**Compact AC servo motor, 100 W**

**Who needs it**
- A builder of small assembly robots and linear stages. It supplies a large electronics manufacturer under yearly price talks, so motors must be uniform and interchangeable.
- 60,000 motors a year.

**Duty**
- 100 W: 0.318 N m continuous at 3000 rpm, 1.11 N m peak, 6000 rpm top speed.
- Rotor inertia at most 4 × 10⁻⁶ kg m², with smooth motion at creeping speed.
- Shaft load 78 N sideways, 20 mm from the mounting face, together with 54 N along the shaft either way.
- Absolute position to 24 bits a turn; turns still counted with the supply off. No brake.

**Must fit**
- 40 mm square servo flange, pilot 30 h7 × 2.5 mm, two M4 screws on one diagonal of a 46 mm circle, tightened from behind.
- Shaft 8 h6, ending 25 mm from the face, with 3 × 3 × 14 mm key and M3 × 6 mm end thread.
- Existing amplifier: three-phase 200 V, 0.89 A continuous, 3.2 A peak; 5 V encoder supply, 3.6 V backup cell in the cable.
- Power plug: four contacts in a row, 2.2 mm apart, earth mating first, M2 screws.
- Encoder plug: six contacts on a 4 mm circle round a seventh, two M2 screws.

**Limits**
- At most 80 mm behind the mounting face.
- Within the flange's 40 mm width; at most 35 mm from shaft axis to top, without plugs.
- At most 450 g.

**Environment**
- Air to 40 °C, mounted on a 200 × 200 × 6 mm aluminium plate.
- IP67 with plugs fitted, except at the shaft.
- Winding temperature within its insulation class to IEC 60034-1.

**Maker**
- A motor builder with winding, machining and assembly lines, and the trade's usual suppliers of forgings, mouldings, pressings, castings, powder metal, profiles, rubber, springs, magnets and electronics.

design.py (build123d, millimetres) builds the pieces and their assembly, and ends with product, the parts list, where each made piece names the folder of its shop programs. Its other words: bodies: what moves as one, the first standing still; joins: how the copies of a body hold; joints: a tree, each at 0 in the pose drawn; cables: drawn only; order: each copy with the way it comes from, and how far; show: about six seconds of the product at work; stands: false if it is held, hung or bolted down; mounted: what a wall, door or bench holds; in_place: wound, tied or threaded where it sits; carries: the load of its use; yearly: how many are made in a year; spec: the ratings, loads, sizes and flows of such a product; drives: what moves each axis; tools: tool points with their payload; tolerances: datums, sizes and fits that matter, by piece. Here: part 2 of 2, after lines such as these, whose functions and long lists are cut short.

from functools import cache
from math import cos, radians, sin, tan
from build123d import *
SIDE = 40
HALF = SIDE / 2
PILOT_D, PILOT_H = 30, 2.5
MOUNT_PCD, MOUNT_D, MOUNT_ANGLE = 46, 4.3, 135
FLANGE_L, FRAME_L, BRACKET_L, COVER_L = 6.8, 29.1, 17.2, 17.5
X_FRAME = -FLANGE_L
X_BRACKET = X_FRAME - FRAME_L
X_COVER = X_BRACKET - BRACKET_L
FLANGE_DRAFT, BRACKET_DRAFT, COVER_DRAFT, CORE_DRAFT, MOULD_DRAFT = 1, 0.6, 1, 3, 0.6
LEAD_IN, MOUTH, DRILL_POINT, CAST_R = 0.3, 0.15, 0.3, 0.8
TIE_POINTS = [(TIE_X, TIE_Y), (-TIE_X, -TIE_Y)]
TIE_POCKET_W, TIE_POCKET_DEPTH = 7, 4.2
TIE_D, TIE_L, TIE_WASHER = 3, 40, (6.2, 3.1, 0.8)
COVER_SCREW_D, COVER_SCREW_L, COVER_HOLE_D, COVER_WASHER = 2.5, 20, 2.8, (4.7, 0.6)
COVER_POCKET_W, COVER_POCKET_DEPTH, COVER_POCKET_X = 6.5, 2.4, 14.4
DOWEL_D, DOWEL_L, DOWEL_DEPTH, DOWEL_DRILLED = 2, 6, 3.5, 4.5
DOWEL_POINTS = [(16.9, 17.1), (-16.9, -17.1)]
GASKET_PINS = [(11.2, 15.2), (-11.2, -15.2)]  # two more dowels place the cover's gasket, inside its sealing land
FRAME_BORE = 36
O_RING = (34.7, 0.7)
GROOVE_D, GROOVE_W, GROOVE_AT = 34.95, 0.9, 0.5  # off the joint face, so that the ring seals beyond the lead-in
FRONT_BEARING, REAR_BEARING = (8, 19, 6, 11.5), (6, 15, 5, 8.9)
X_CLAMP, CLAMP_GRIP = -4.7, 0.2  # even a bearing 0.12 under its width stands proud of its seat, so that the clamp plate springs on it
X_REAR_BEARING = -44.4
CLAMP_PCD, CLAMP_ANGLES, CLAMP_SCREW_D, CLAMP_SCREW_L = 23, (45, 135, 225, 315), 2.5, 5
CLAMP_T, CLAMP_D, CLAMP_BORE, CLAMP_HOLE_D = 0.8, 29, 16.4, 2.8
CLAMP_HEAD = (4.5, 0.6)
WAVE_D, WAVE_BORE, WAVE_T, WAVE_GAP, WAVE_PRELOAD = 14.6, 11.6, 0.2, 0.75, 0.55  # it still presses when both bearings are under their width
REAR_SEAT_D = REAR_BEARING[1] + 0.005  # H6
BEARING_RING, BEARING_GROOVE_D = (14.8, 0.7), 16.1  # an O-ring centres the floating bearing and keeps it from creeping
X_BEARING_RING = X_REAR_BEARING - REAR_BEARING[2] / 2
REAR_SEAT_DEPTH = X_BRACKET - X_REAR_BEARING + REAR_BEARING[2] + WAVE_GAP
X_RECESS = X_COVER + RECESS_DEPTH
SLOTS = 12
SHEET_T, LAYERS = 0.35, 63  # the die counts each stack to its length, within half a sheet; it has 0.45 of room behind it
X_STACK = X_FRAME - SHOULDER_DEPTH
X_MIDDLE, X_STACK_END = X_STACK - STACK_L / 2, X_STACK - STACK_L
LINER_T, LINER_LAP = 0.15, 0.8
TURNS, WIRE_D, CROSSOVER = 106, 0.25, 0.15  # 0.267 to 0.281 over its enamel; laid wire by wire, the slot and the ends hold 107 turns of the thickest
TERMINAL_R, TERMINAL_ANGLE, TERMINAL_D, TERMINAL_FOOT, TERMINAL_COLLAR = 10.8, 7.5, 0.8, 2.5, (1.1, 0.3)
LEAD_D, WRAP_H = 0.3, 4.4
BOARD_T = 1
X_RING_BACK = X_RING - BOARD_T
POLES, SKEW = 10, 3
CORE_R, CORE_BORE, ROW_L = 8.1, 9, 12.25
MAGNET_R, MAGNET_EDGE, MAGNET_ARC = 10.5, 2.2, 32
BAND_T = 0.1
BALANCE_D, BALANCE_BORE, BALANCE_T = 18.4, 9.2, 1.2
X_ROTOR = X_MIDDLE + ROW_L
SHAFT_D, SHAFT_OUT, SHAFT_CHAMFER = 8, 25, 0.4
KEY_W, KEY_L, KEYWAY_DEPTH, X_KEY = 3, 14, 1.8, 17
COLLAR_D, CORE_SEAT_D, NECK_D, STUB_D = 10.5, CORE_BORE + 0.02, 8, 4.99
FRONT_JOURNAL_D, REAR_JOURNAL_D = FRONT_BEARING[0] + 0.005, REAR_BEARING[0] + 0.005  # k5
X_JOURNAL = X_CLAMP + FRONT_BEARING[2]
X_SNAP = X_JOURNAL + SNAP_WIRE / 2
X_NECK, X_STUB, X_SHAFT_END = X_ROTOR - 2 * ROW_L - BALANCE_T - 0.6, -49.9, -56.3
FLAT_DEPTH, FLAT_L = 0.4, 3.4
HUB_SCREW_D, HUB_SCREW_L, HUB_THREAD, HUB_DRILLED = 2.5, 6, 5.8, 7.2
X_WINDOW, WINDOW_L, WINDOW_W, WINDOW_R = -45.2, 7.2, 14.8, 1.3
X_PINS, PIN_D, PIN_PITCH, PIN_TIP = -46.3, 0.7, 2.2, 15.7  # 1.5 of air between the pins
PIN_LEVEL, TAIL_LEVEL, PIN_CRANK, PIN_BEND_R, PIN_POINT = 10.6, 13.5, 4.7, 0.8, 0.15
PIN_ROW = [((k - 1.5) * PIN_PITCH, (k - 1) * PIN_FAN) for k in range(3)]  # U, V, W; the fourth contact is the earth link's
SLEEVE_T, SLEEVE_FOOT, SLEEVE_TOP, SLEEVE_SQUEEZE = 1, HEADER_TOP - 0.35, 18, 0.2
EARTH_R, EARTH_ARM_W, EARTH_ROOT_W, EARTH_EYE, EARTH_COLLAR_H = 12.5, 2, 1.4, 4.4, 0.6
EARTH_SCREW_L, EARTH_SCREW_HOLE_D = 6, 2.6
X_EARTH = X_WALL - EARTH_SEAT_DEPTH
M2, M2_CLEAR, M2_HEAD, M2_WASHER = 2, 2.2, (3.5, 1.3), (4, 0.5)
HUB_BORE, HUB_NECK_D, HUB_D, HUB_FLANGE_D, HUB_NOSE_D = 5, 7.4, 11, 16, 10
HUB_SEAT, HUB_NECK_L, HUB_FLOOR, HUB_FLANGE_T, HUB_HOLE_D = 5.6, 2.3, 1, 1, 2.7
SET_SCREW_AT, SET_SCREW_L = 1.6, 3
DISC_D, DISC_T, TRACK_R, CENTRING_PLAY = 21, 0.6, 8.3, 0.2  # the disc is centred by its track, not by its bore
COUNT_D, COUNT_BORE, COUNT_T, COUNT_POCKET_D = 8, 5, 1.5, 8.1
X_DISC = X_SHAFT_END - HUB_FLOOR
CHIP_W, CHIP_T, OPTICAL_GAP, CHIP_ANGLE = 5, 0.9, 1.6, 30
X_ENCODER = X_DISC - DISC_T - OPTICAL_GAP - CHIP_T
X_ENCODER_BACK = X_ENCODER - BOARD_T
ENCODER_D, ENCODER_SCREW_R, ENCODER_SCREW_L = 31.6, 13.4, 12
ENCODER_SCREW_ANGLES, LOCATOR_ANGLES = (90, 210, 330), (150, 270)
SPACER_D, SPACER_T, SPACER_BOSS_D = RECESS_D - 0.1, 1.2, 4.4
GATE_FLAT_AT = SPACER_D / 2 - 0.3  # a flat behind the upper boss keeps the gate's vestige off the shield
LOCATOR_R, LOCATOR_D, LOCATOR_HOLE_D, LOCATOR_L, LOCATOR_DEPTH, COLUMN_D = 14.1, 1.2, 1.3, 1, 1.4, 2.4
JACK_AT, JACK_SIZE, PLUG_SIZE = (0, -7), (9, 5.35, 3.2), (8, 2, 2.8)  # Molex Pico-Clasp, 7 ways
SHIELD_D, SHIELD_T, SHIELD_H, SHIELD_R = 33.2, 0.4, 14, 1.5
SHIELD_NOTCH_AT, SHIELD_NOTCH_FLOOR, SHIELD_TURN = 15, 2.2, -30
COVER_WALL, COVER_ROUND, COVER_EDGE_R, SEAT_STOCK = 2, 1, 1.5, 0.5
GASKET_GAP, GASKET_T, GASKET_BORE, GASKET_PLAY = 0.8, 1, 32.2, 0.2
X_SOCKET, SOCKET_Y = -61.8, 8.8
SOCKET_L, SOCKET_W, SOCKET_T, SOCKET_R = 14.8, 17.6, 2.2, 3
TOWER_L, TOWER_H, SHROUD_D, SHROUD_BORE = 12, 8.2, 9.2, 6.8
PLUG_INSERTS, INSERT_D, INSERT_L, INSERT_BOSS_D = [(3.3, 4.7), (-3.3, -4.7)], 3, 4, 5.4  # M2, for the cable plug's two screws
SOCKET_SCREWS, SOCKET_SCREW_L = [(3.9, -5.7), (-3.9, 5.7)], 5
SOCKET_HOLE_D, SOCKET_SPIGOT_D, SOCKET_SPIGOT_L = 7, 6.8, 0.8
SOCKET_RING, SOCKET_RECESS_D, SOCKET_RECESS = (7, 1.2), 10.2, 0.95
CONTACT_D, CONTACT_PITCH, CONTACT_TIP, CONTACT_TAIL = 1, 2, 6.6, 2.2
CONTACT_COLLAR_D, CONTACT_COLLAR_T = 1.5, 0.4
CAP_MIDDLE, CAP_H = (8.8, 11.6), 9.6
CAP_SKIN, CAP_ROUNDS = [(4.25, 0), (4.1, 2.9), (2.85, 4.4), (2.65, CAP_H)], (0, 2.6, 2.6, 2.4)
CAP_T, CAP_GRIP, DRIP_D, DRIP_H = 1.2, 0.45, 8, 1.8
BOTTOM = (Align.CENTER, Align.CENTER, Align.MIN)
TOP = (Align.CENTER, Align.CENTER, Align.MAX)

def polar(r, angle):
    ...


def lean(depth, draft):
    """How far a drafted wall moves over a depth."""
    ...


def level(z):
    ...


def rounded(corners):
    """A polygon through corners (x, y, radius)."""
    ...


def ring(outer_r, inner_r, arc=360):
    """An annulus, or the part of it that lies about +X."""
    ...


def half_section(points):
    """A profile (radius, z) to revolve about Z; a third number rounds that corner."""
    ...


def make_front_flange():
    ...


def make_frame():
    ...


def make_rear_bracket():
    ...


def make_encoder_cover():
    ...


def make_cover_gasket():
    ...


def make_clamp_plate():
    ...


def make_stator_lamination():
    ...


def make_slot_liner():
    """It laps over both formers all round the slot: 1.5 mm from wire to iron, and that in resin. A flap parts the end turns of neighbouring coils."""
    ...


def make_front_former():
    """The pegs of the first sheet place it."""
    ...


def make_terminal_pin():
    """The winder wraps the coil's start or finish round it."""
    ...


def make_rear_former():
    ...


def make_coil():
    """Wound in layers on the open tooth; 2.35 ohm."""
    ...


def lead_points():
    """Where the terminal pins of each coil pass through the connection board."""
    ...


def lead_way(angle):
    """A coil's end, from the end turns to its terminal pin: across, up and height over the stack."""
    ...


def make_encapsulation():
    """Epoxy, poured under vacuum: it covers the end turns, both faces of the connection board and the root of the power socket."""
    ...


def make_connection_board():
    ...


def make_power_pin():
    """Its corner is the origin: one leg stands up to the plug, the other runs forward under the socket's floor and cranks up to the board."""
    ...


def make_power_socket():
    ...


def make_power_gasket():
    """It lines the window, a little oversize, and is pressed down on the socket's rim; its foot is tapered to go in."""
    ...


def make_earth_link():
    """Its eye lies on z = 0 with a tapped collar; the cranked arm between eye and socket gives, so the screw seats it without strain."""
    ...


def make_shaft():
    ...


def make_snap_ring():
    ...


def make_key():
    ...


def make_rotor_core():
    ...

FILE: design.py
def make_magnet():
    """A slightly crowned arc. North and south face outward in turn."""
    half = MAGNET_ARC / 2
    with BuildPart() as magnet:
        with BuildSketch():
            with BuildLine():
                ThreePointArc(polar(CORE_R, -half), (CORE_R, 0), polar(CORE_R, half))
                Line(polar(CORE_R, half), polar(CORE_R + MAGNET_EDGE, half))
                ThreePointArc(polar(CORE_R + MAGNET_EDGE, half), (MAGNET_R, 0), polar(CORE_R + MAGNET_EDGE, -half))
                Line(polar(CORE_R + MAGNET_EDGE, -half), polar(CORE_R, -half))
            make_face()
        extrude(amount=ROW_L, dir=(0, 0, 1))
    return magnet.part


def make_tube(outside, bore, length):
    with BuildPart() as tube:
        extrude(ring(outside / 2, bore / 2), amount=length)
    return tube.part


def make_magnet_band():
    return make_tube(2 * (MAGNET_R + BAND_T), 2 * MAGNET_R, 2 * ROW_L)


def make_balance_ring():
    return make_tube(BALANCE_D, BALANCE_BORE, BALANCE_T)


def make_wave_washer():
    """Three waves; it stands WAVE_PRELOAD higher than its gap, half of that into the bearing and half into the seat's floor."""
    r, rise, steps = (WAVE_D + WAVE_BORE) / 4, (WAVE_GAP + WAVE_PRELOAD - WAVE_T) / 2, 8
    with BuildPart() as wave:
        sections = []
        for angle in [120 * k / steps for k in range(steps + 1)]:
            z = rise * (1 - cos(radians(3 * angle))) + WAVE_T / 2
            with BuildSketch(Plane.XZ.rotated((0, 0, angle)), mode=Mode.PRIVATE) as section:
                with Locations((r, z)):
                    Rectangle((WAVE_D - WAVE_BORE) / 2, WAVE_T)
            sections.append(section.sketch)
        loft(sections)
    with BuildPart() as washer:
        with PolarLocations(0, 3):
            add(wave.part)
    return washer.part


# ---------------------------------------------------------------- encoder

def hub_outside():
    """Radius and height over the end of the shaft, from the neck to the nose."""
    disc = -HUB_FLOOR
    return [(HUB_NECK_D / 2, HUB_SEAT), (HUB_NECK_D / 2, HUB_SEAT - HUB_NECK_L), (HUB_D / 2, HUB_SEAT - HUB_NECK_L), (HUB_D / 2, disc + HUB_FLANGE_T),
            (HUB_FLANGE_D / 2, disc + HUB_FLANGE_T), (HUB_FLANGE_D / 2, disc), (HUB_NOSE_D / 2, disc), (HUB_NOSE_D / 2, disc - COUNT_T + LEAD_IN),
            (HUB_NOSE_D / 2 - LEAD_IN, disc - COUNT_T)]


def make_encoder_hub():
    pocket_r = COUNT_POCKET_D / 2
    inside = [(pocket_r, -HUB_FLOOR - COUNT_T), (pocket_r, -HUB_FLOOR), (HUB_HOLE_D / 2, -HUB_FLOOR), (HUB_HOLE_D / 2, 0), (HUB_BORE / 2, 0),
              (HUB_BORE / 2, HUB_SEAT - LEAD_IN), (HUB_BORE / 2 + LEAD_IN, HUB_SEAT)]
    with BuildPart() as hub:
        revolve(half_section(hub_outside() + inside), Axis.Z)
        with Locations(Plane(origin=(0, 0, SET_SCREW_AT), z_dir=(0, 1, 0))):
            Cylinder(M2 / 2, HUB_D, align=BOTTOM, mode=Mode.SUBTRACT)
    return hub.part


def make_code_disc():
    return make_tube(DISC_D, HUB_NOSE_D + CENTRING_PLAY, DISC_T)


def make_count_magnet():
    return make_tube(COUNT_D, COUNT_BORE, COUNT_T)


def make_encoder_spacer():
    """It stands on z = 0, the board's face, and reaches forward into the bracket's recess."""
    height, wall_r = X_RECESS - X_ENCODER, SPACER_D / 2 - SPACER_T
    with BuildPart() as spacer:
        with BuildSketch() as sketch:
            add(ring(SPACER_D / 2, wall_r + 0.05))
            for r, d, angles in ((ENCODER_SCREW_R, SPACER_BOSS_D, ENCODER_SCREW_ANGLES), (LOCATOR_R, COLUMN_D, LOCATOR_ANGLES)):
                for angle in angles:
                    with Locations(Location(polar(r + d / 2, angle), angle)):
                        SlotCenterToCenter(d, d)
            Circle(SPACER_D / 2, mode=Mode.INTERSECT)
            split(bisect_by=Plane.ZX.offset(GATE_FLAT_AT), keep=Keep.BOTTOM)
            with Locations(*[polar(ENCODER_SCREW_R, a) for a in ENCODER_SCREW_ANGLES]):
                Circle(M2_CLEAR / 2, mode=Mode.SUBTRACT)
        extrude(amount=height, taper=MOULD_DRAFT)
        with Locations(*[(*polar(LOCATOR_R, a), -LOCATOR_L) for a in LOCATOR_ANGLES]):
            Cylinder(LOCATOR_D / 2, height + 2 * LOCATOR_L, align=BOTTOM)
    return spacer.part


def make_encoder_board():
    with BuildPart() as board:
        Cylinder(ENCODER_D / 2, BOARD_T, align=BOTTOM)
        with Locations(*[polar(ENCODER_SCREW_R, a) for a in ENCODER_SCREW_ANGLES]):
            Hole(M2_CLEAR / 2)
        with Locations(*[polar(LOCATOR_R, a) for a in LOCATOR_ANGLES]):
            Hole(LOCATOR_HOLE_D / 2)
    return board.part


def make_read_chip():
    """Light source and detector lie side by side behind its window."""
    with BuildPart() as chip:
        Box(CHIP_W, CHIP_W, CHIP_T, align=BOTTOM)
        with Locations((0, 0, CHIP_T)):
            Box(CHIP_W - 1.6, CHIP_W - 1.6, 0.1, align=TOP, mode=Mode.SUBTRACT)
    return chip.part


def make_lead_jack():
    """Its mouth faces -Y."""
    with BuildPart() as jack:
        Box(*JACK_SIZE, align=BOTTOM)
        with Locations((0, -JACK_SIZE[1] / 2, JACK_SIZE[2] / 2)):
            Box(PLUG_SIZE[0] - 0.8, 5, 1.8, mode=Mode.SUBTRACT)
    return jack.part


def make_lead_plug():
    with BuildPart() as plug:
        with Locations((0, -PLUG_SIZE[1] / 2, 0)):
            Box(*PLUG_SIZE)
        with Locations((0, 1.25, 0)):
            Box(PLUG_SIZE[0] - 0.76, 2.5, 1.8)
    return plug.part


def shield_cup(inset, height):
    with BuildPart() as cup:
        with Locations(level(inset)):
            Cylinder(SHIELD_D / 2 - inset, height - inset, align=BOTTOM)
        fillet(cup.edges().sort_by(Axis.Z)[0], SHIELD_R + SHIELD_T - inset)
    return cup.part


def make_shield():
    """A drawn cup that keeps stray fields off the turn counter; a notch passes the lead."""
    with BuildPart() as shield:
        add(shield_cup(0, SHIELD_H))
        add(shield_cup(SHIELD_T, SHIELD_H), mode=Mode.SUBTRACT)
        with Locations((0, SHIELD_NOTCH_AT + SHIELD_D / 2, SHIELD_NOTCH_FLOOR)):
            Box(SHIELD_D, SHIELD_D, SHIELD_H, align=BOTTOM, mode=Mode.SUBTRACT)
    return shield.part


def contact_points():
    """Pins 1 to 7, as on the lead jack: +5 V, 0 V, battery plus and minus, the data pair, and the screen in the middle."""
    return [polar(CONTACT_PITCH, 30 + 60 * k) for k in range(6)] + [(0, 0)]


def socket_recess():
    """The room for the O-ring under the socket's flange, inside the screws."""
    with BuildPart() as recess:
        Cylinder(SOCKET_RECESS_D / 2, SOCKET_RECESS, align=BOTTOM)
    return recess.part


def encoder_socket_body():
    """Two screws draw the cable plug down on the inserts, and its gasket on the flat rim of the shroud."""
    with BuildPart() as body:
        with BuildSketch():
            RectangleRounded(SOCKET_L, SOCKET_W, SOCKET_R)
        extrude(amount=SOCKET_T, taper=1)
        add(socket_recess(), mode=Mode.SUBTRACT)
        with Locations(level(SOCKET_RECESS)):
            Cylinder(SOCKET_SPIGOT_D / 2, SOCKET_RECESS + SOCKET_SPIGOT_L, align=TOP)
        chamfer(body.edges().sort_by(Axis.Z)[0], LEAD_IN)
        height = TOWER_H - SOCKET_T
        taper = lean(height, MOULD_DRAFT)
        with Locations(level(SOCKET_T)):
            Cone(SHROUD_D / 2, SHROUD_D / 2 - taper, height, align=BOTTOM)
            with Locations(*PLUG_INSERTS):
                Cone(INSERT_BOSS_D / 2, INSERT_BOSS_D / 2 - taper, height, align=BOTTOM)
                Cylinder(INSERT_D / 2, height, align=BOTTOM, mode=Mode.SUBTRACT)
            Cone(SHROUD_BORE / 2 - taper, SHROUD_BORE / 2, height, align=BOTTOM, mode=Mode.SUBTRACT)
            with Locations((-SHROUD_BORE / 2, 0)):  # the key for the plug
                Cone(0.65, 0.55, height - 1, align=BOTTOM)
        with Locations(*SOCKET_SCREWS):
            Hole(M2_CLEAR / 2)
    return body.part


def contact_profile():
    r, collar, tail = CONTACT_D / 2, SOCKET_RECESS, -SOCKET_SPIGOT_L - CONTACT_TAIL
    return [(0, tail), (r, tail), (r, collar - CONTACT_COLLAR_T), (CONTACT_COLLAR_D / 2, collar - CONTACT_COLLAR_T), (CONTACT_COLLAR_D / 2, collar), (r, collar),
            (r, CONTACT_TIP - 0.4), (r - 0.2, CONTACT_TIP), (0, CONTACT_TIP)]


def make_encoder_pin():
    with BuildPart() as pin:
        revolve(half_section(contact_profile()), Axis.Z)
    return pin.part


def make_encoder_socket():
    with BuildPart() as socket:
        add(encoder_socket_body())
        with Locations(*contact_points()):
            add(make_encoder_pin(), mode=Mode.SUBTRACT)
    return socket.part


def round_middle(profile):
    """A profile (distance out, height) carried round the cap's plain middle."""
    a, b = CAP_MIDDLE[0] / 2, CAP_MIDDLE[1] / 2
    with BuildPart() as corner:
        revolve(profile, Axis.Z, 90)
    with BuildPart() as body:
        Box(2 * a, 2 * b, profile.bounding_box().max.Z, align=BOTTOM)
        for x, y, turn, run in ((a, b, 0, b), (-a, b, 90, a), (-a, -b, 180, b), (a, -b, 270, a)):
            place = Location((x, y), turn)
            add(place * corner.part)
            extrude(place * profile, amount=2 * run, dir=(*polar(1, turn - 90), 0))
    return body.part


def stepped(points, radii):
    """A half section that steps in, with its corners rounded."""
    return Plane.XZ * rounded([(0, 0, 0), *[(*p, r) for p, r in zip(points, radii)], (0, points[-1][1], 0)])


@cache
def cap_outside():
    with BuildPart() as body:
        add(round_middle(stepped(CAP_SKIN, CAP_ROUNDS)))
        with BuildSketch(Plane.XZ):
            with BuildLine():
                Spline((DRIP_D / 2, CAP_H), (DRIP_D / 4, CAP_H + DRIP_H / 2), (0, CAP_H + DRIP_H), tangents=[(-1, 0.15), (-1, 0)])
                Polyline((0, CAP_H + DRIP_H), (0, CAP_H), (DRIP_D / 2, CAP_H))
            make_face()
        revolve(axis=Axis.Z)
    return body.part


@cache
def cap_room():
    """It is stretched over the socket's flange, with a lead-in, and clears its shroud."""
    skirt, neck = (SOCKET_L - CAP_MIDDLE[0]) / 2 - CAP_GRIP, (TOWER_L - CAP_MIDDLE[0]) / 2 + 0.1
    return round_middle(stepped([(skirt + CAP_GRIP, 0), (skirt + 0.02, CAP_GRIP), (skirt, SOCKET_T + 0.8), (neck + 0.1, SOCKET_T + 2.1), (neck, CAP_H - CAP_T)], (0, 0.3, 0.3, 1, 0.2)))


def make_cap():
    with BuildPart() as cap:
        add(cap_outside())
        add(cap_room(), mode=Mode.SUBTRACT)
    return cap.part


# ---------------------------------------------------------------- standard parts

def make_socket_screw(d, length, head_d, head_h, key, button=False, knurl=0):
    """ISO 4762, or ISO 7380 with a button head."""
    head = [(head_d / 2, 0.15 * head_h), (0.44 * head_d, 0.5 * head_h), (0.35 * head_d, 0.8 * head_h), (0.24 * head_d, head_h)] if button else [(head_d / 2, 0.9 * head_h), (0.455 * head_d, head_h)]
    with BuildPart() as screw:
        revolve(half_section([(0, -length), (0.38 * d, -length), (d / 2, 0.12 * d - length), (d / 2, 0), (head_d / 2, 0), *head, (0, head_h)]), Axis.Z)
        with BuildSketch(level(head_h)):
            RegularPolygon(key / 2, 6, major_radius=False)
        extrude(amount=-0.55 * head_h, mode=Mode.SUBTRACT)
        if knurl:
            with Locations(level(0.25 * head_h)):
                with PolarLocations(head_d / 2, knurl):
                    Box(0.16, 0.16, head_h, rotation=(0, 0, 45), align=BOTTOM, mode=Mode.SUBTRACT)
    return screw.part


def make_pan_screw(d, length, head_d, head_h, washer=None):
    """A cross-recessed pan head screw; washer: the size of a captive spring washer."""
    with BuildPart() as screw:
        lift = washer[1] if washer else 0
        with Locations(level(lift)):
            Cylinder(head_d / 2, head_h, align=BOTTOM)
        fillet(screw.edges().sort_by(Axis.Z)[-1], 0.65 * head_h)
        revolve(half_section([(0, lift - length), (0.38 * d, lift - length), (d / 2, lift + 0.12 * d - length), (d / 2, lift), (0, lift)]), Axis.Z)
        if washer:
            Cylinder(washer[0] / 2, lift, align=BOTTOM)
        with BuildSketch(level(lift + head_h)):
            Rectangle(0.55 * head_d, 0.22 * d)
            Rectangle(0.22 * d, 0.55 * head_d)
        extrude(amount=-0.6 * head_h, mode=Mode.SUBTRACT)
    return screw.part


def make_low_screw(d, length, head_d, head_h):
    """An extra low head with a hexalobular socket that reaches into the shank."""
    with BuildPart() as screw:
        revolve(half_section([(0, -length), (0.38 * d, -length), (d / 2, 0.12 * d - length), (d / 2, 0), (head_d / 2, 0), (head_d / 2, head_h, 0.2), (0, head_h)]), Axis.Z)
        with BuildSketch(level(head_h)):
            RegularPolygon(0.35 * d, 6)
        extrude(amount=-0.4 * d, mode=Mode.SUBTRACT)
    return screw.part


def make_insert():
    with BuildPart() as insert:
        extrude(ring(INSERT_D / 2, M2 / 2), amount=-INSERT_L)
    return insert.part


def make_set_screw():
    with BuildPart() as screw:
        Cylinder(M2 / 2, SET_SCREW_L, align=TOP)
        chamfer(screw.edges().sort_by(Axis.Z)[0], 0.24)
        with BuildSketch():
            RegularPolygon(0.45, 6, major_radius=False)
        extrude(amount=-1.2, mode=Mode.SUBTRACT)
    return screw.part


def make_dowel():
    with BuildPart() as dowel:
        Cylinder(DOWEL_D / 2, DOWEL_L, align=BOTTOM)
        chamfer(dowel.edges().filter_by(GeomType.CIRCLE), 0.2)
    return dowel.part


def make_o_ring(bore, cord):
    with BuildPart() as o_ring:
        Torus((bore + cord) / 2, cord / 2)
    return o_ring.part


def ball_track(bore, outside, width, play=0.0):
    """The room that the balls sweep between the two rings."""
    with BuildPart() as track:
        with Locations(level(width / 2)):
            Torus((bore + outside) / 4, 0.15 * (outside - bore) + play)
    return track.part


def make_inner_ring(bore, outside, width, inner):
    with BuildPart() as race:
        add(make_tube(inner, bore, width))
        add(ball_track(bore, outside, width, 0.03), mode=Mode.SUBTRACT)
    return race.part


def make_outer_ring(bore, outside, width, inner):
    """With its balls, and its seals, which lie a little under its faces."""
    r, seal, rim = outside / 2, inner / 2 + 0.05, outside / 2 - 0.12 * (outside - bore)
    side = [(seal, 0.3), (rim, 0.3), (rim, 0), (r - 0.2, 0), (r, 0.2)]
    with BuildPart() as race:
        revolve(half_section(side + [(x, width - z) for x, z in reversed(side)]), Axis.Z)
        add(ball_track(bore, outside, width))
    return race.part


# ---------------------------------------------------------------- places

def on_axis(x, turn=0, at=(0, 0), back=False):
    """A place at station x with Z along the shaft (back: against it), turned about the axis and moved out to at."""
    place = Location(Plane(origin=(x, 0, HALF), x_dir=(0, 1, 0), z_dir=(1, 0, 0))) * Rot(0, 0, turn) * Pos(*at)
    return place * Rot(180, 0, 0) if back else place


def point(x, y, z):
    """Station, and across and up from the axis."""
    return [x, y, HALF + z]


TOOTH_ANGLES = [k * 360 / SLOTS for k in range(SLOTS)]
RING_AT = GROOVE_AT + GROOVE_W / 2
X_TIE_SEAT = -TIE_POCKET_DEPTH
X_COVER_SEAT = X_COVER - COVER_L + COVER_POCKET_DEPTH
X_JACK = X_ENCODER_BACK - JACK_SIZE[2] / 2
ROWS = [(X_ROTOR - ROW_L, 0), (X_ROTOR - 2 * ROW_L, SKEW)]
ON_COVER = Pos(X_SOCKET, SOCKET_Y, SIDE)

if __name__ == "__main__":
    lamination, liner, coil = make_stator_lamination(), make_slot_liner(), make_coil()
    front_former, rear_former, terminal_pin = make_front_former(), make_rear_former(), make_terminal_pin()
    core, magnet, balance_ring = make_rotor_core(), make_magnet(), make_balance_ring()
    power_pin, encoder_pin, o_ring, dowel = make_power_pin(), make_encoder_pin(), make_o_ring(*O_RING), make_dowel()
    tie_screw, tie_washer = make_socket_screw(TIE_D, TIE_L, 5.5, 3, 2.5, knurl=36), make_tube(*TIE_WASHER)
    clamp_screw = make_low_screw(CLAMP_SCREW_D, CLAMP_SCREW_L, *CLAMP_HEAD)
    cover_screw = make_pan_screw(COVER_SCREW_D, COVER_SCREW_L, 4.5, 1.7, COVER_WASHER)
    board_screw, earth_screw = (make_pan_screw(M2, length, *M2_HEAD, M2_WASHER) for length in (ENCODER_SCREW_L, EARTH_SCREW_L))
    socket_screw, insert = make_pan_screw(M2, SOCKET_SCREW_L, 4, 1.6), make_insert()
    assembly = Compound(children=[
        on_axis(0) * make_front_flange(),  # Front flange-1
        on_axis(X_FRAME) * make_frame(),  # Frame-1
        on_axis(X_BRACKET) * make_rear_bracket(),  # Rear bracket-1
        on_axis(X_COVER) * make_encoder_cover(),  # Encoder cover-1
        on_axis(X_COVER - GASKET_T) * make_cover_gasket(),  # Cover gasket-1
        *[on_axis(x) * o_ring for x in (X_FRAME - RING_AT, X_BRACKET + RING_AT)],  # O-ring
        *[on_axis(X_TIE_SEAT, at=p) * tie_washer for p in TIE_POINTS],  # Tie washer
        *[on_axis(X_TIE_SEAT + TIE_WASHER[2], at=p) * tie_screw for p in TIE_POINTS],  # Tie screw
        *[on_axis(X_COVER + DOWEL_DEPTH - DOWEL_L, at=p) * dowel for p in DOWEL_POINTS + GASKET_PINS],  # Dowel
        *[on_axis(X_COVER_SEAT, at=p, back=True) * cover_screw for p in TIE_POINTS],  # Cover screw
        *[on_axis(X_STACK_END + n * SHEET_T, a) * lamination for a in TOOTH_ANGLES for n in range(LAYERS)],  # Stator lamination
        *[on_axis(X_MIDDLE, a, back=back) * liner for a in TOOTH_ANGLES for back in (False, True)],  # Slot liner
        *[on_axis(X_STACK, a) * front_former for a in TOOTH_ANGLES],  # Front former
        *[on_axis(X_STACK_END, a, back=True) * rear_former for a in TOOTH_ANGLES],  # Rear former
        *[on_axis(X_STACK_END, at=p, back=True) * terminal_pin for p in lead_points()],  # Terminal pin
        *[on_axis(X_MIDDLE, a) * coil for a in TOOTH_ANGLES],  # Coil
        on_axis(X_MIDDLE) * make_encapsulation(),  # Encapsulation-1
        on_axis(X_RING_BACK) * make_connection_board(),  # Connection board-1
        Pos(X_WINDOW, 0, HALF) * make_power_socket(),  # Power socket-1
        *[on_axis(X_PINS, at=(y, PIN_LEVEL)) * Rot(0, fan, 0) * power_pin for y, fan in PIN_ROW],  # Power pin
        Pos(X_WINDOW, 0, HALF + SLEEVE_FOOT) * make_power_gasket(),  # Power gasket-1
        on_axis(X_EARTH) * make_earth_link(),  # Earth link-1
        on_axis(X_RECESS, at=(EARTH_R, 0), back=True) * earth_screw,  # Earth screw-1
        on_axis(0) * make_shaft(),  # Shaft-1
        Pos(X_KEY, 0, HALF + SHAFT_D / 2 - KEYWAY_DEPTH) * make_key(),  # Key-1
        *[on_axis(x, skew) * core for x, skew in ROWS],  # Rotor core
        *[on_axis(x, skew + k * 360 / POLES) * magnet for x, skew in ROWS for k in range(POLES)],  # Magnet
        on_axis(X_ROTOR - 2 * ROW_L) * make_magnet_band(),  # Magnet band-1
        *[on_axis(x) * balance_ring for x in (X_ROTOR, X_ROTOR - 2 * ROW_L - BALANCE_T)],  # Balance ring
        on_axis(X_CLAMP) * make_inner_ring(*FRONT_BEARING),  # Front bearing inner-1
        on_axis(X_CLAMP) * make_outer_ring(*FRONT_BEARING),  # Front bearing outer-1
        on_axis(X_SNAP) * make_snap_ring(),  # Snap ring-1
        on_axis(X_CLAMP - CLAMP_T) * make_clamp_plate(),  # Clamp plate-1
        *[on_axis(X_CLAMP - CLAMP_T, a, (CLAMP_PCD / 2, 0), back=True) * clamp_screw for a in CLAMP_ANGLES],  # Clamp screw
        on_axis(X_REAR_BEARING - REAR_BEARING[2]) * make_inner_ring(*REAR_BEARING),  # Rear bearing inner-1
        on_axis(X_REAR_BEARING - REAR_BEARING[2]) * make_outer_ring(*REAR_BEARING),  # Rear bearing outer-1
        on_axis(X_BEARING_RING) * make_o_ring(*BEARING_RING),  # Bearing ring-1
        on_axis(X_BRACKET - REAR_SEAT_DEPTH - WAVE_PRELOAD / 2) * make_wave_washer(),  # Wave washer-1
        on_axis(X_SHAFT_END) * make_encoder_hub(),  # Encoder hub-1
        on_axis(X_DISC, back=True) * make_socket_screw(HUB_SCREW_D, HUB_SCREW_L, 4.7, 1.4, 1.5, button=True),  # Hub screw-1
        Pos(*point(X_SHAFT_END + SET_SCREW_AT, 0, STUB_D / 2 - FLAT_DEPTH + SET_SCREW_L)) * make_set_screw(),  # Set screw-1
        on_axis(X_DISC - DISC_T) * make_code_disc(),  # Code disc-1
        on_axis(X_DISC - COUNT_T) * make_count_magnet(),  # Count magnet-1
        on_axis(X_ENCODER) * make_encoder_spacer(),  # Encoder spacer-1
        on_axis(X_ENCODER_BACK) * make_encoder_board(),  # Encoder board-1
        on_axis(X_ENCODER, CHIP_ANGLE, (TRACK_R, 0)) * make_read_chip(),  # Read chip-1
        on_axis(X_ENCODER_BACK, at=JACK_AT) * Rot(0, 180, 0) * make_lead_jack(),  # Lead jack-1
        on_axis(X_JACK, at=(JACK_AT[0], JACK_AT[1] - JACK_SIZE[1] / 2)) * make_lead_plug(),  # Lead plug-1
        *[on_axis(X_ENCODER_BACK, a, (ENCODER_SCREW_R, 0), back=True) * board_screw for a in ENCODER_SCREW_ANGLES],  # Board screw
        on_axis(X_COVER - COVER_L + COVER_WALL, SHIELD_TURN) * make_shield(),  # Shield-1
        ON_COVER * Pos(0, 0, SOCKET_RECESS / 2) * make_o_ring(*SOCKET_RING),  # Socket ring-1
        ON_COVER * make_encoder_socket(),  # Encoder socket-1
        *[ON_COVER * Pos(*p) * encoder_pin for p in contact_points()],  # Encoder pin
        *[ON_COVER * Pos(*p, SOCKET_T) * socket_screw for p in SOCKET_SCREWS],  # Socket screw
        *[ON_COVER * Pos(*p, TOWER_H) * insert for p in PLUG_INSERTS],  # Plug insert
        ON_COVER * make_cap(),  # Cap-1
    ])


def copies(name, count):
    return [f"{name}-{n + 1}" for n in range(count)]


def layer(tooth, n):
    return f"Stator lamination-{tooth * LAYERS + n + 1}"


def put(names, way=(1, 0, 0), travel=20, **more):
    return {"put": names.split(", ") if isinstance(names, str) else names, "from": list(way), "travel": travel, **more}


def made(name, material, finish, **more):
    return {name: {"folder": name.lower().replace(" ", "_"), "material": material, "finish": finish, **more}}


def bought(name, what, finish=None, **more):
    return {name: {"bought": what, **({"finish": finish} if finish else {}), **more}}


def thread(d, pitch, start, end, male=False):
    return {"male": male, "d": d, "pitch": pitch, "from": list(start), "to": list(end)}


def fit(d, z, size):
    """A round face about a piece's Z axis, with its ISO class or its limits about the size as drawn."""
    return {"at": [d / 2, 0, z], "size": size}


def washer_screw(name, d, pitch, length, washer, grams):
    return bought(name, f"pan head screw JIS B1188 M{d}x{length} with captive spring washer", "nickel", material="steel", grams=grams,
                  threads=[thread(d, pitch, (0, 0, 0), (0, 0, washer[1] - length), male=True)])


FRONT, REAR, ABOVE = (1, 0, 0), (-1, 0, 0), (0, 0, 1)
BLACK = "#151515 paint"
MAGNETS, COILS, TERMINALS = copies("Magnet", 2 * POLES), copies("Coil", SLOTS), copies("Terminal pin", 2 * SLOTS)


def wound_segment(k):
    """A tooth leaves the die as one interlocked stack, and is insulated and wound by itself before the ring is closed."""
    side = Vector(0, *polar(1, TOOTH_ANGLES[k] + 90))
    return [{"group": f"former {k + 1}", "steps": [put(TERMINALS[2 * k:2 * k + 2]), put(f"Rear former-{k + 1}", FRONT, 8)]},
            {"group": f"segment {k + 1}", "steps": [
                *[put([layer(k, n)], FRONT, 2) for n in range(LAYERS)],
                put(f"Front former-{k + 1}", FRONT, 6), put(f"@former {k + 1}", REAR, 6),
                put(f"Slot liner-{2 * k + 1}", side, 6), put(f"Slot liner-{2 * k + 2}", -side, 6),
                {"put": [COILS[k]], "in_place": "wound"}]}]

def coil_leads():
    """Start and finish of each coil, wrapped and soldered on their terminal pins."""
    leads = []
    for angle in [tooth + way * TERMINAL_ANGLE for tooth in TOOTH_ANGLES for way in (-1, 1)]:
        ends = [Vector(point(X_STACK_END - height, y, z)) for y, z, height in lead_way(angle)]
        heading = tuple((ends[1] - ends[0]).normalized())
        leads.append({"d": LEAD_D, "finish": "copper", "through": [["stator", tuple(end), heading] for end in ends]})
    return leads


def encoder_lead():
    """Seven cores, each from a way of the plug on the encoder board to the socket's pin of the same number; way 1 lies on the socket's side.
    A loop behind the board lets it be plugged with the cover off, and fans out so that the cores pass each other."""
    cores, turn_r, down, up = [], 1.9, (0, 0, -1), (0, 0, 1)
    plug_z, loop_x = JACK_AT[1] - JACK_SIZE[1] / 2 - PLUG_SIZE[1], X_JACK - 2 * turn_r
    tail_z = HALF - SOCKET_SPIGOT_L - CONTACT_TAIL
    colours = ("red", "black", "orange", "white", "blue", "grey", "green")
    for n, (dx, dy) in enumerate(contact_points()):
        across = 3 - n
        y, beside, fan_x = JACK_AT[0] + across, 0.7 * across, loop_x + 1 + 0.3 * across + 0.8 * dx
        way = [(X_JACK, y, plug_z, down), (X_JACK - turn_r, y, plug_z - turn_r, REAR), (loop_x, y, plug_z, up),
               (loop_x, -6, beside - 6, (0, -1, 0)), (loop_x, beside - 11, 0, up), (fan_x, -3, 8 - beside, (0, 1, 0)),
               (X_SOCKET - 1.9 + 0.7 * dx, SOCKET_Y - 0.2 + dy, 13.4, (0.5, 0.1, 0.7)), (X_SOCKET + dx, SOCKET_Y + dy, tail_z, up)]
        cores.append({"d": 0.5, "finish": f"{colours[n]} plastic", "through": [["stator", point(*place), heading] for *place, heading in way]})
    return cores


product = {
    "name": "AC servo motor, 100 W, 40 mm flange",
    "yearly": 60000,
    "pieces": {
        **made("Front flange", "aluminium A380", BLACK),
        **made("Frame", "aluminium 6063-T6", BLACK),
        **made("Rear bracket", "aluminium A380", BLACK),
        **made("Encoder cover", "aluminium A380", BLACK),
        **made("Cover gasket", "rubber NBR", "#3c3e42 rubber"),
        **made("Clamp plate", "spring steel", "blackened steel"),
        **made("Stator lamination", "electrical steel M270-35A", "steel"),
        **made("Front former", "PBT-GF30 V0", "#e6dcc0 plastic"),
        **made("Rear former", "PBT-GF30 V0", "#e6dcc0 plastic"),
        **made("Terminal pin", "brass C260", "tin"),
        **made("Connection board", "FR4", "green"),
        **made("Power socket", "PBT-GF30 V0", "black plastic"),
        **made("Power pin", "brass C260", "tin"),
        **made("Power gasket", "rubber NBR", "black rubber"),
        **made("Earth link", "brass C260", "tin"),
        **made("Shaft", "steel C45", "bright steel"),
        **made("Rotor core", "sintered steel", "steel"),
        **made("Balance ring", "brass C260", "brass"),
        **made("Encoder hub", "stainless steel 303", "stainless steel"),
        **made("Encoder spacer", "PBT-GF30", "black plastic"),
        **made("Encoder board", "FR4", "green"),
        **made("Shield", "steel DC01", "zinc steel"),
        **made("Encoder socket", "PBT-GF30 V0", "black plastic"),
        **made("Encoder pin", "brass C260", "gold"),
        **made("Cap", "TPE", "glossy black plastic"),
        **bought("Coil", f"enamelled copper winding wire {WIRE_D} mm, grade 1, class F, {TURNS} turns", "copper", material="copper", grams=3),
        **bought("Slot liner", f"creased aramid slot paper {LINER_T} mm", "#efe6c8 plastic", material="card", grams=0.04, flexible=True),
        **bought("Encapsulation", "filled epoxy potting resin", "#6b5a3a plastic", material="epoxy", grams=6),
        **bought("Magnet", "sintered NdFeB arc magnet N48SH, nickel plated", "nickel", material="NdFeB", grams=1.12),
        **bought("Magnet band", "aramid cord, wound on and set in epoxy", "#d8b945 fabric", material="aramid fabric", grams=0.2),
        **bought("Code disc", "glass code disc 21 mm, reflective absolute tracks", "chrome", material="glass", grams=0.4),
        **bought("Count magnet", "ring magnet 8 x 5 x 1.5, magnetised across", "nickel", material="NdFeB", grams=0.35),
        **bought("Read chip", "reflective optical encoder chip QFN-32, 3.3 V, 24 bit", "black plastic", grams=0.07),
        **bought("Lead jack", "Molex Pico-Clasp header 202396-0707, 105 C", "#efe9d8 plastic", grams=0.15),
        **bought("Lead plug", "Molex Pico-Clasp plug 501330-0700, 105 C", "white plastic", grams=0.08),
        **bought("Front bearing inner", "BEARING 698"), **bought("Front bearing outer", "BEARING 698"),
        **bought("Rear bearing inner", "BEARING 696"), **bought("Rear bearing outer", "BEARING 696"),
        **bought("Wave washer", "wave spring washer for a 15 mm bearing, 20 N", "blackened steel", material="spring steel", grams=0.1, flexible=True),
        **bought("O-ring", "ORING {}x{}".format(*O_RING)),
        **bought("Bearing ring", "ORING {}x{}".format(*BEARING_RING)),
        **bought("Snap ring", "round wire snap ring DIN 7993 A 8", "bright steel", material="spring steel", grams=0.09, flexible=True),
        **bought("Plug insert", f"INSERT M2x{INSERT_L}"),
        **bought("Socket ring", "ORING {}x{}".format(*SOCKET_RING)),
        **bought("Key", "parallel key DIN 6885 A 3 x 3 x 14", "bright steel", material="steel C45", grams=0.9),
        **bought("Tie screw", f"ISO4762 M3x{TIE_L}", "blackened steel"),
        **bought("Tie washer", "spring washer DIN 127 M3", "zinc steel", material="spring steel", grams=0.1),
        **washer_screw("Cover screw", COVER_SCREW_D, 0.45, COVER_SCREW_L, COVER_WASHER, 1),
        **bought("Clamp screw", f"extra low head hexalobular screw M2.5x{CLAMP_SCREW_L}", "blackened steel", material="steel", grams=0.23,
                 threads=[thread(CLAMP_SCREW_D, 0.45, (0, 0, 0), (0, 0, -CLAMP_SCREW_L), male=True)]),
        **bought("Hub screw", f"ISO7380 M2.5x{HUB_SCREW_L}", "stainless steel"),  # A2, so that it leaves the count magnet's field alone
        **bought("Set screw", f"ISO4026 M2x{SET_SCREW_L}"),
        **washer_screw("Board screw", M2, 0.4, ENCODER_SCREW_L, M2_WASHER, 0.35),
        **washer_screw("Earth screw", M2, 0.4, EARTH_SCREW_L, M2_WASHER, 0.25),
        **bought("Socket screw", f"ISO7045 M2x{SOCKET_SCREW_L}"),
        **bought("Dowel", f"ISO2338 {DOWEL_D}x{DOWEL_L}"),
    },
    "bodies": {
        "stator": ["Front flange-1"],
        "rotor": ["Shaft-1", "Key-1", *copies("Rotor core", 2), *MAGNETS, "Magnet band-1", *copies("Balance ring", 2), "Front bearing inner-1",
                  "Snap ring-1", "Rear bearing inner-1", "Encoder hub-1", "Hub screw-1", "Set screw-1", "Code disc-1", "Count magnet-1"],
    },
    "joins": [
        *[[layer(k, n), layer(k, n + 1), "press"] for k in range(SLOTS) for n in range(LAYERS - 1)],  # interlocked in the die
        [layer(0, LAYERS // 2), "Frame-1", "press"],
        ["Encapsulation-1", "Frame-1", "glue"],
        *[[f"Slot liner-{n + 1}", "Encapsulation-1", "glue"] for n in range(2 * SLOTS)],
        *[[name, "Encapsulation-1", "glue"] for name in (*COILS, *copies("Front former", SLOTS), *copies("Rear former", SLOTS), "Connection board-1", "Power socket-1")],
        *[[layer(k, 0), "Encapsulation-1", "glue"] for k in range(SLOTS)],
        *[[name, f"Rear former-{n // 2 + 1}", "overmould"] for n, name in enumerate(TERMINALS)],
        *[[name, "Power socket-1", "overmould"] for name in (*copies("Power pin", 3), "Earth link-1")],
        *[[name, "Connection board-1", "solder"] for name in (*TERMINALS, *copies("Power pin", 3))],
        ["Power gasket-1", "Rear bracket-1", "press"],
        *[[name, "Shaft-1", "press"] for name in ("Key-1", *copies("Rotor core", 2), "Front bearing inner-1", "Rear bearing inner-1")],
        ["Snap ring-1", "Shaft-1", "snap"],
        *[[name, f"Rotor core-{n // POLES + 1}", "glue"] for n, name in enumerate(MAGNETS)],
        ["Magnet band-1", "Magnet-1", "tie"],  # it is wound over all twenty and set in resin
        *[[f"Balance ring-{n}", f"Rotor core-{n}", "glue"] for n in (1, 2)],
        ["Hub screw-1", "Shaft-1", "glue"], ["Set screw-1", "Encoder hub-1", "glue"],  # thread locker
        *[[name, "Front flange-1", "glue"] for name in copies("Clamp screw", 4)],  # thread locker, which also seals the through holes
        *[[name, "Encoder cover-1", "glue"] for name in copies("Socket screw", 2)],  # the same
        ["Code disc-1", "Encoder hub-1", "glue"], ["Count magnet-1", "Encoder hub-1", "glue"],
        ["Read chip-1", "Encoder board-1", "solder"], ["Lead jack-1", "Encoder board-1", "solder"], ["Lead plug-1", "Lead jack-1", "press"],
        ["Shield-1", "Encoder cover-1", "glue"],
        *[[name, "Rear bracket-1", "press"] for name in copies("Dowel", 4)],
        *[[name, "Encoder socket-1", "press"] for name in copies("Plug insert", 2)],
        *[[name, "Encoder socket-1", "overmould"] for name in copies("Encoder pin", 7)],
        ["Cap-1", "Encoder socket-1", "press"],
    ],
    "joints": [{"name": "shaft", "type": "hinge", "on": "stator", "moves": "rotor", "at": [0, 0, HALF], "axis": [1, 0, 0]}],
    # 424 turns a phase give, with the magnets at 110 C, 0.36 N m at 0.89 A and 1.23 N m at 3.2 A, less 0.01 for iron and bearings; 171 V at 6000 rpm.
    # 9.4 ohm a phase lose 22 W cold and 32 W hot; with 3 W in iron and bearings, and 2.6 K/W on a 200 x 200 x 6 plate in air of 40 C,
    # the winding settles at 131 C (class F, 155 C) and the encoder at about 103 C.
    "drives": [{"joint": "shaft", "by": ["Coil-1", "Magnet-1"], "rated": 0.318, "peak": 1.11, "speed": 36000, "brake": False}],
    "tools": [{"on": "Shaft-1", "at": [20, 0, HALF], "payload_kg": 7.9}],  # 78 N across the shaft
    # Motor rail: 3 x 200 V from the amplifier, 0.89 A rated and 3.2 A peak: power pins U, V, W, connection board, terminal pins, coils, star point.
    # Earth: the earth link is the socket's fourth contact, and is screwed to a bare seat in the rear bracket; it has no joint and doesn't touch the board.
    # Encoder rail: 5 V, 0.15 A from the amplifier, and 3.6 V from the backup cell in its cable: encoder pins, encoder lead, encoder board,
    # which makes 3.3 V for the read chip and answers on the RS-485 pair. The cable's screen reaches the bracket through a board screw. There is no brake or fan.
    # Fuses, overload protection and the stop circuit are the amplifier's. The winding's heat leaves through frame and flange into the machine.
    "cables": coil_leads() + encoder_lead(),
    "order": [
        {"group": "socket", "steps": [put([*copies("Power pin", 3), "Earth link-1"]), put("Power socket-1", ABOVE)]},
        *[group for k in range(SLOTS) for group in wound_segment(k)],
        {"group": "winding", "steps": [put(f"@segment {k + 1}", FRONT, 35) for k in range(SLOTS)]},
        # The frame is warmed to 180 C, and the ring drops onto its shoulder; a fixture turns a slot to the tie holes
        put("Frame-1"), put("@winding", REAR, 35),
        # The board is soldered to the terminal pins from its open back. The potting fixture then holds the socket by its pegs, true to the frame's
        # rear face and tie holes; its three tails, which float in their holes, are soldered from the board's rim, and the resin is poured rear end up
        put("Connection board-1", REAR, 10), put("@socket", REAR, 10), {"put": ["Encapsulation-1"], "in_place": "poured"},
        # The cores go on bare, in a jig that sets their skew by the ribs; the finished rotor is balanced by itself
        {"group": "rotor", "steps": [
            put("Shaft-1"), put("Balance ring-1", REAR, 50), put("Rotor core-1", REAR, 50), put("Rotor core-2", REAR, 40),
            *[put(name, (0, *polar(1, ROWS[n // POLES][1] + n * 360 / POLES)), 5) for n, name in enumerate(MAGNETS)],
            put("Balance ring-2", REAR, 25), {"put": ["Magnet band-1"], "in_place": "wound"}, put("Rear bearing inner-1, Rear bearing outer-1", REAR, 15)]},
        {"group": "flange", "steps": [
            put("Front flange-1"), put("Front bearing inner-1, Front bearing outer-1", REAR, 15), put("Clamp plate-1", REAR, 8),
            put(copies("Clamp screw", 4), REAR, 10), put("O-ring-1", REAR, 6)]},
        {"group": "front end", "steps": [put("@rotor"), put("@flange", FRONT, 40), put("Snap ring-1", FRONT, 26)]},
        put("@front end", FRONT, 60),
        {"group": "bracket", "steps": [
            put("Rear bracket-1"), put(copies("Dowel", 4), REAR, 8), put("O-ring-2", FRONT, 6), put("Wave washer-1", FRONT, 20), put("Bearing ring-1", FRONT, 20)]},
        put("@bracket", REAR, 30), put(copies("Tie washer", 2), FRONT, 10), put(copies("Tie screw", 2), FRONT, 45),
        put("Earth screw-1", REAR, 10), put("Power gasket-1", ABOVE, 10),
        {"group": "hub", "steps": [put("Encoder hub-1"), put("Count magnet-1", REAR, 5)]},
        put("@hub", REAR, 10), put("Hub screw-1", REAR, 10), put("Set screw-1", ABOVE, 6),
        # While the shaft turns in its own bearings, the disc is nudged under a camera until its track runs true within 0.002, and fixed by UV light.
        # What error is left is measured against a reference encoder at the test, and stored on the board with the angle offset
        put("Code disc-1", REAR, 8),
        {"group": "board", "steps": [put("Encoder board-1"), put("Read chip-1", FRONT, 5), put("Lead jack-1", REAR, 5)]},
        put("Encoder spacer-1", REAR, 12), put("@board", REAR, 10), put(copies("Board screw", 3), REAR, 15),
        {"group": "encoder socket", "steps": [put(copies("Encoder pin", 7)), put("Encoder socket-1", ABOVE), put(copies("Plug insert", 2), ABOVE, 6)]},
        # The lead's seven cores are soldered and sleeved on the open tails of the loose socket. They pass the cover's hole with their crimped
        # contacts, which are clicked into the lead plug afterwards
        {"group": "cover", "steps": [
            put("Encoder cover-1"), put("Shield-1", FRONT, 20), put("Socket ring-1", ABOVE, 6),
            put("@encoder socket", ABOVE, 8), put(copies("Socket screw", 2), ABOVE, 12)]},
        # The lead hangs from the cover's socket, so the gasket goes on before it is plugged in
        put("Cover gasket-1", REAR, 20), put("Lead plug-1", (0, 0, -1), 5), put("@cover", REAR, 22), put(copies("Cover screw", 2), REAR, 25),
        put("Key-1", ABOVE, 6), put("Cap-1", ABOVE, 12),
    ],
    "show": [{"move": {"shaft": 90}, "seconds": 0.7}, {"move": {"shaft": 180}, "seconds": 0.7}, {"move": {"shaft": 360}, "seconds": 1},
             {"move": {"shaft": 0}, "seconds": 1.2}, {"move": {"shaft": 1080}, "seconds": 2.4, "steady": True}],
    # The stator's seat, pilot and shaft end, both journals (k5), the rotor cores' seat, and the floating bearing's seat (H6) on each side of its O-ring
    "tolerances": {
        "Frame": {"features": [fit(FRAME_BORE, X_MIDDLE - X_FRAME, "JS6")]},
        "Front flange": {"features": [fit(PILOT_D, PILOT_H / 2, "h7")]},
        "Shaft": {"features": [fit(SHAFT_D, X_KEY, "h6"), fit(FRONT_JOURNAL_D, (X_CLAMP + X_JOURNAL) / 2, [-0.004, 0.002]),
                               fit(REAR_JOURNAL_D, X_BEARING_RING, [-0.004, 0.001]), fit(CORE_SEAT_D, X_MIDDLE, "js6")]},
        "Rear bracket": {"features": [fit(REAR_SEAT_D, X_BEARING_RING - X_BRACKET + way * GROOVE_W, [-0.005, 0.006]) for way in (1, -1)]},
    },
    "carries": [{"on": ["Shaft-1"], "newtons": 78}],
    "stands": False, "mounted": ["Front flange-1"],
    "spec": {
        "size": [95.6, SIDE, None], "grams": 400, "volts": 200, "watts": 100, "ip": 67,  # with both plugs fitted, and not at the shaft
        "mates": [["Front flange-1", f"PCD {MOUNT_PCD}"], ["Shaft-1", "M3"]],
        "loads": [{"on": "Shaft-1", "newtons": 78, "way": [0, 0, -1], "at": [20, 0, HALF]},
                  {"on": "Shaft-1", "newtons": 54, "way": [-1, 0, 0], "at": [SHAFT_OUT, 0, HALF]}, {"joint": "shaft", "newton_metres": 1.11}],
    },
}
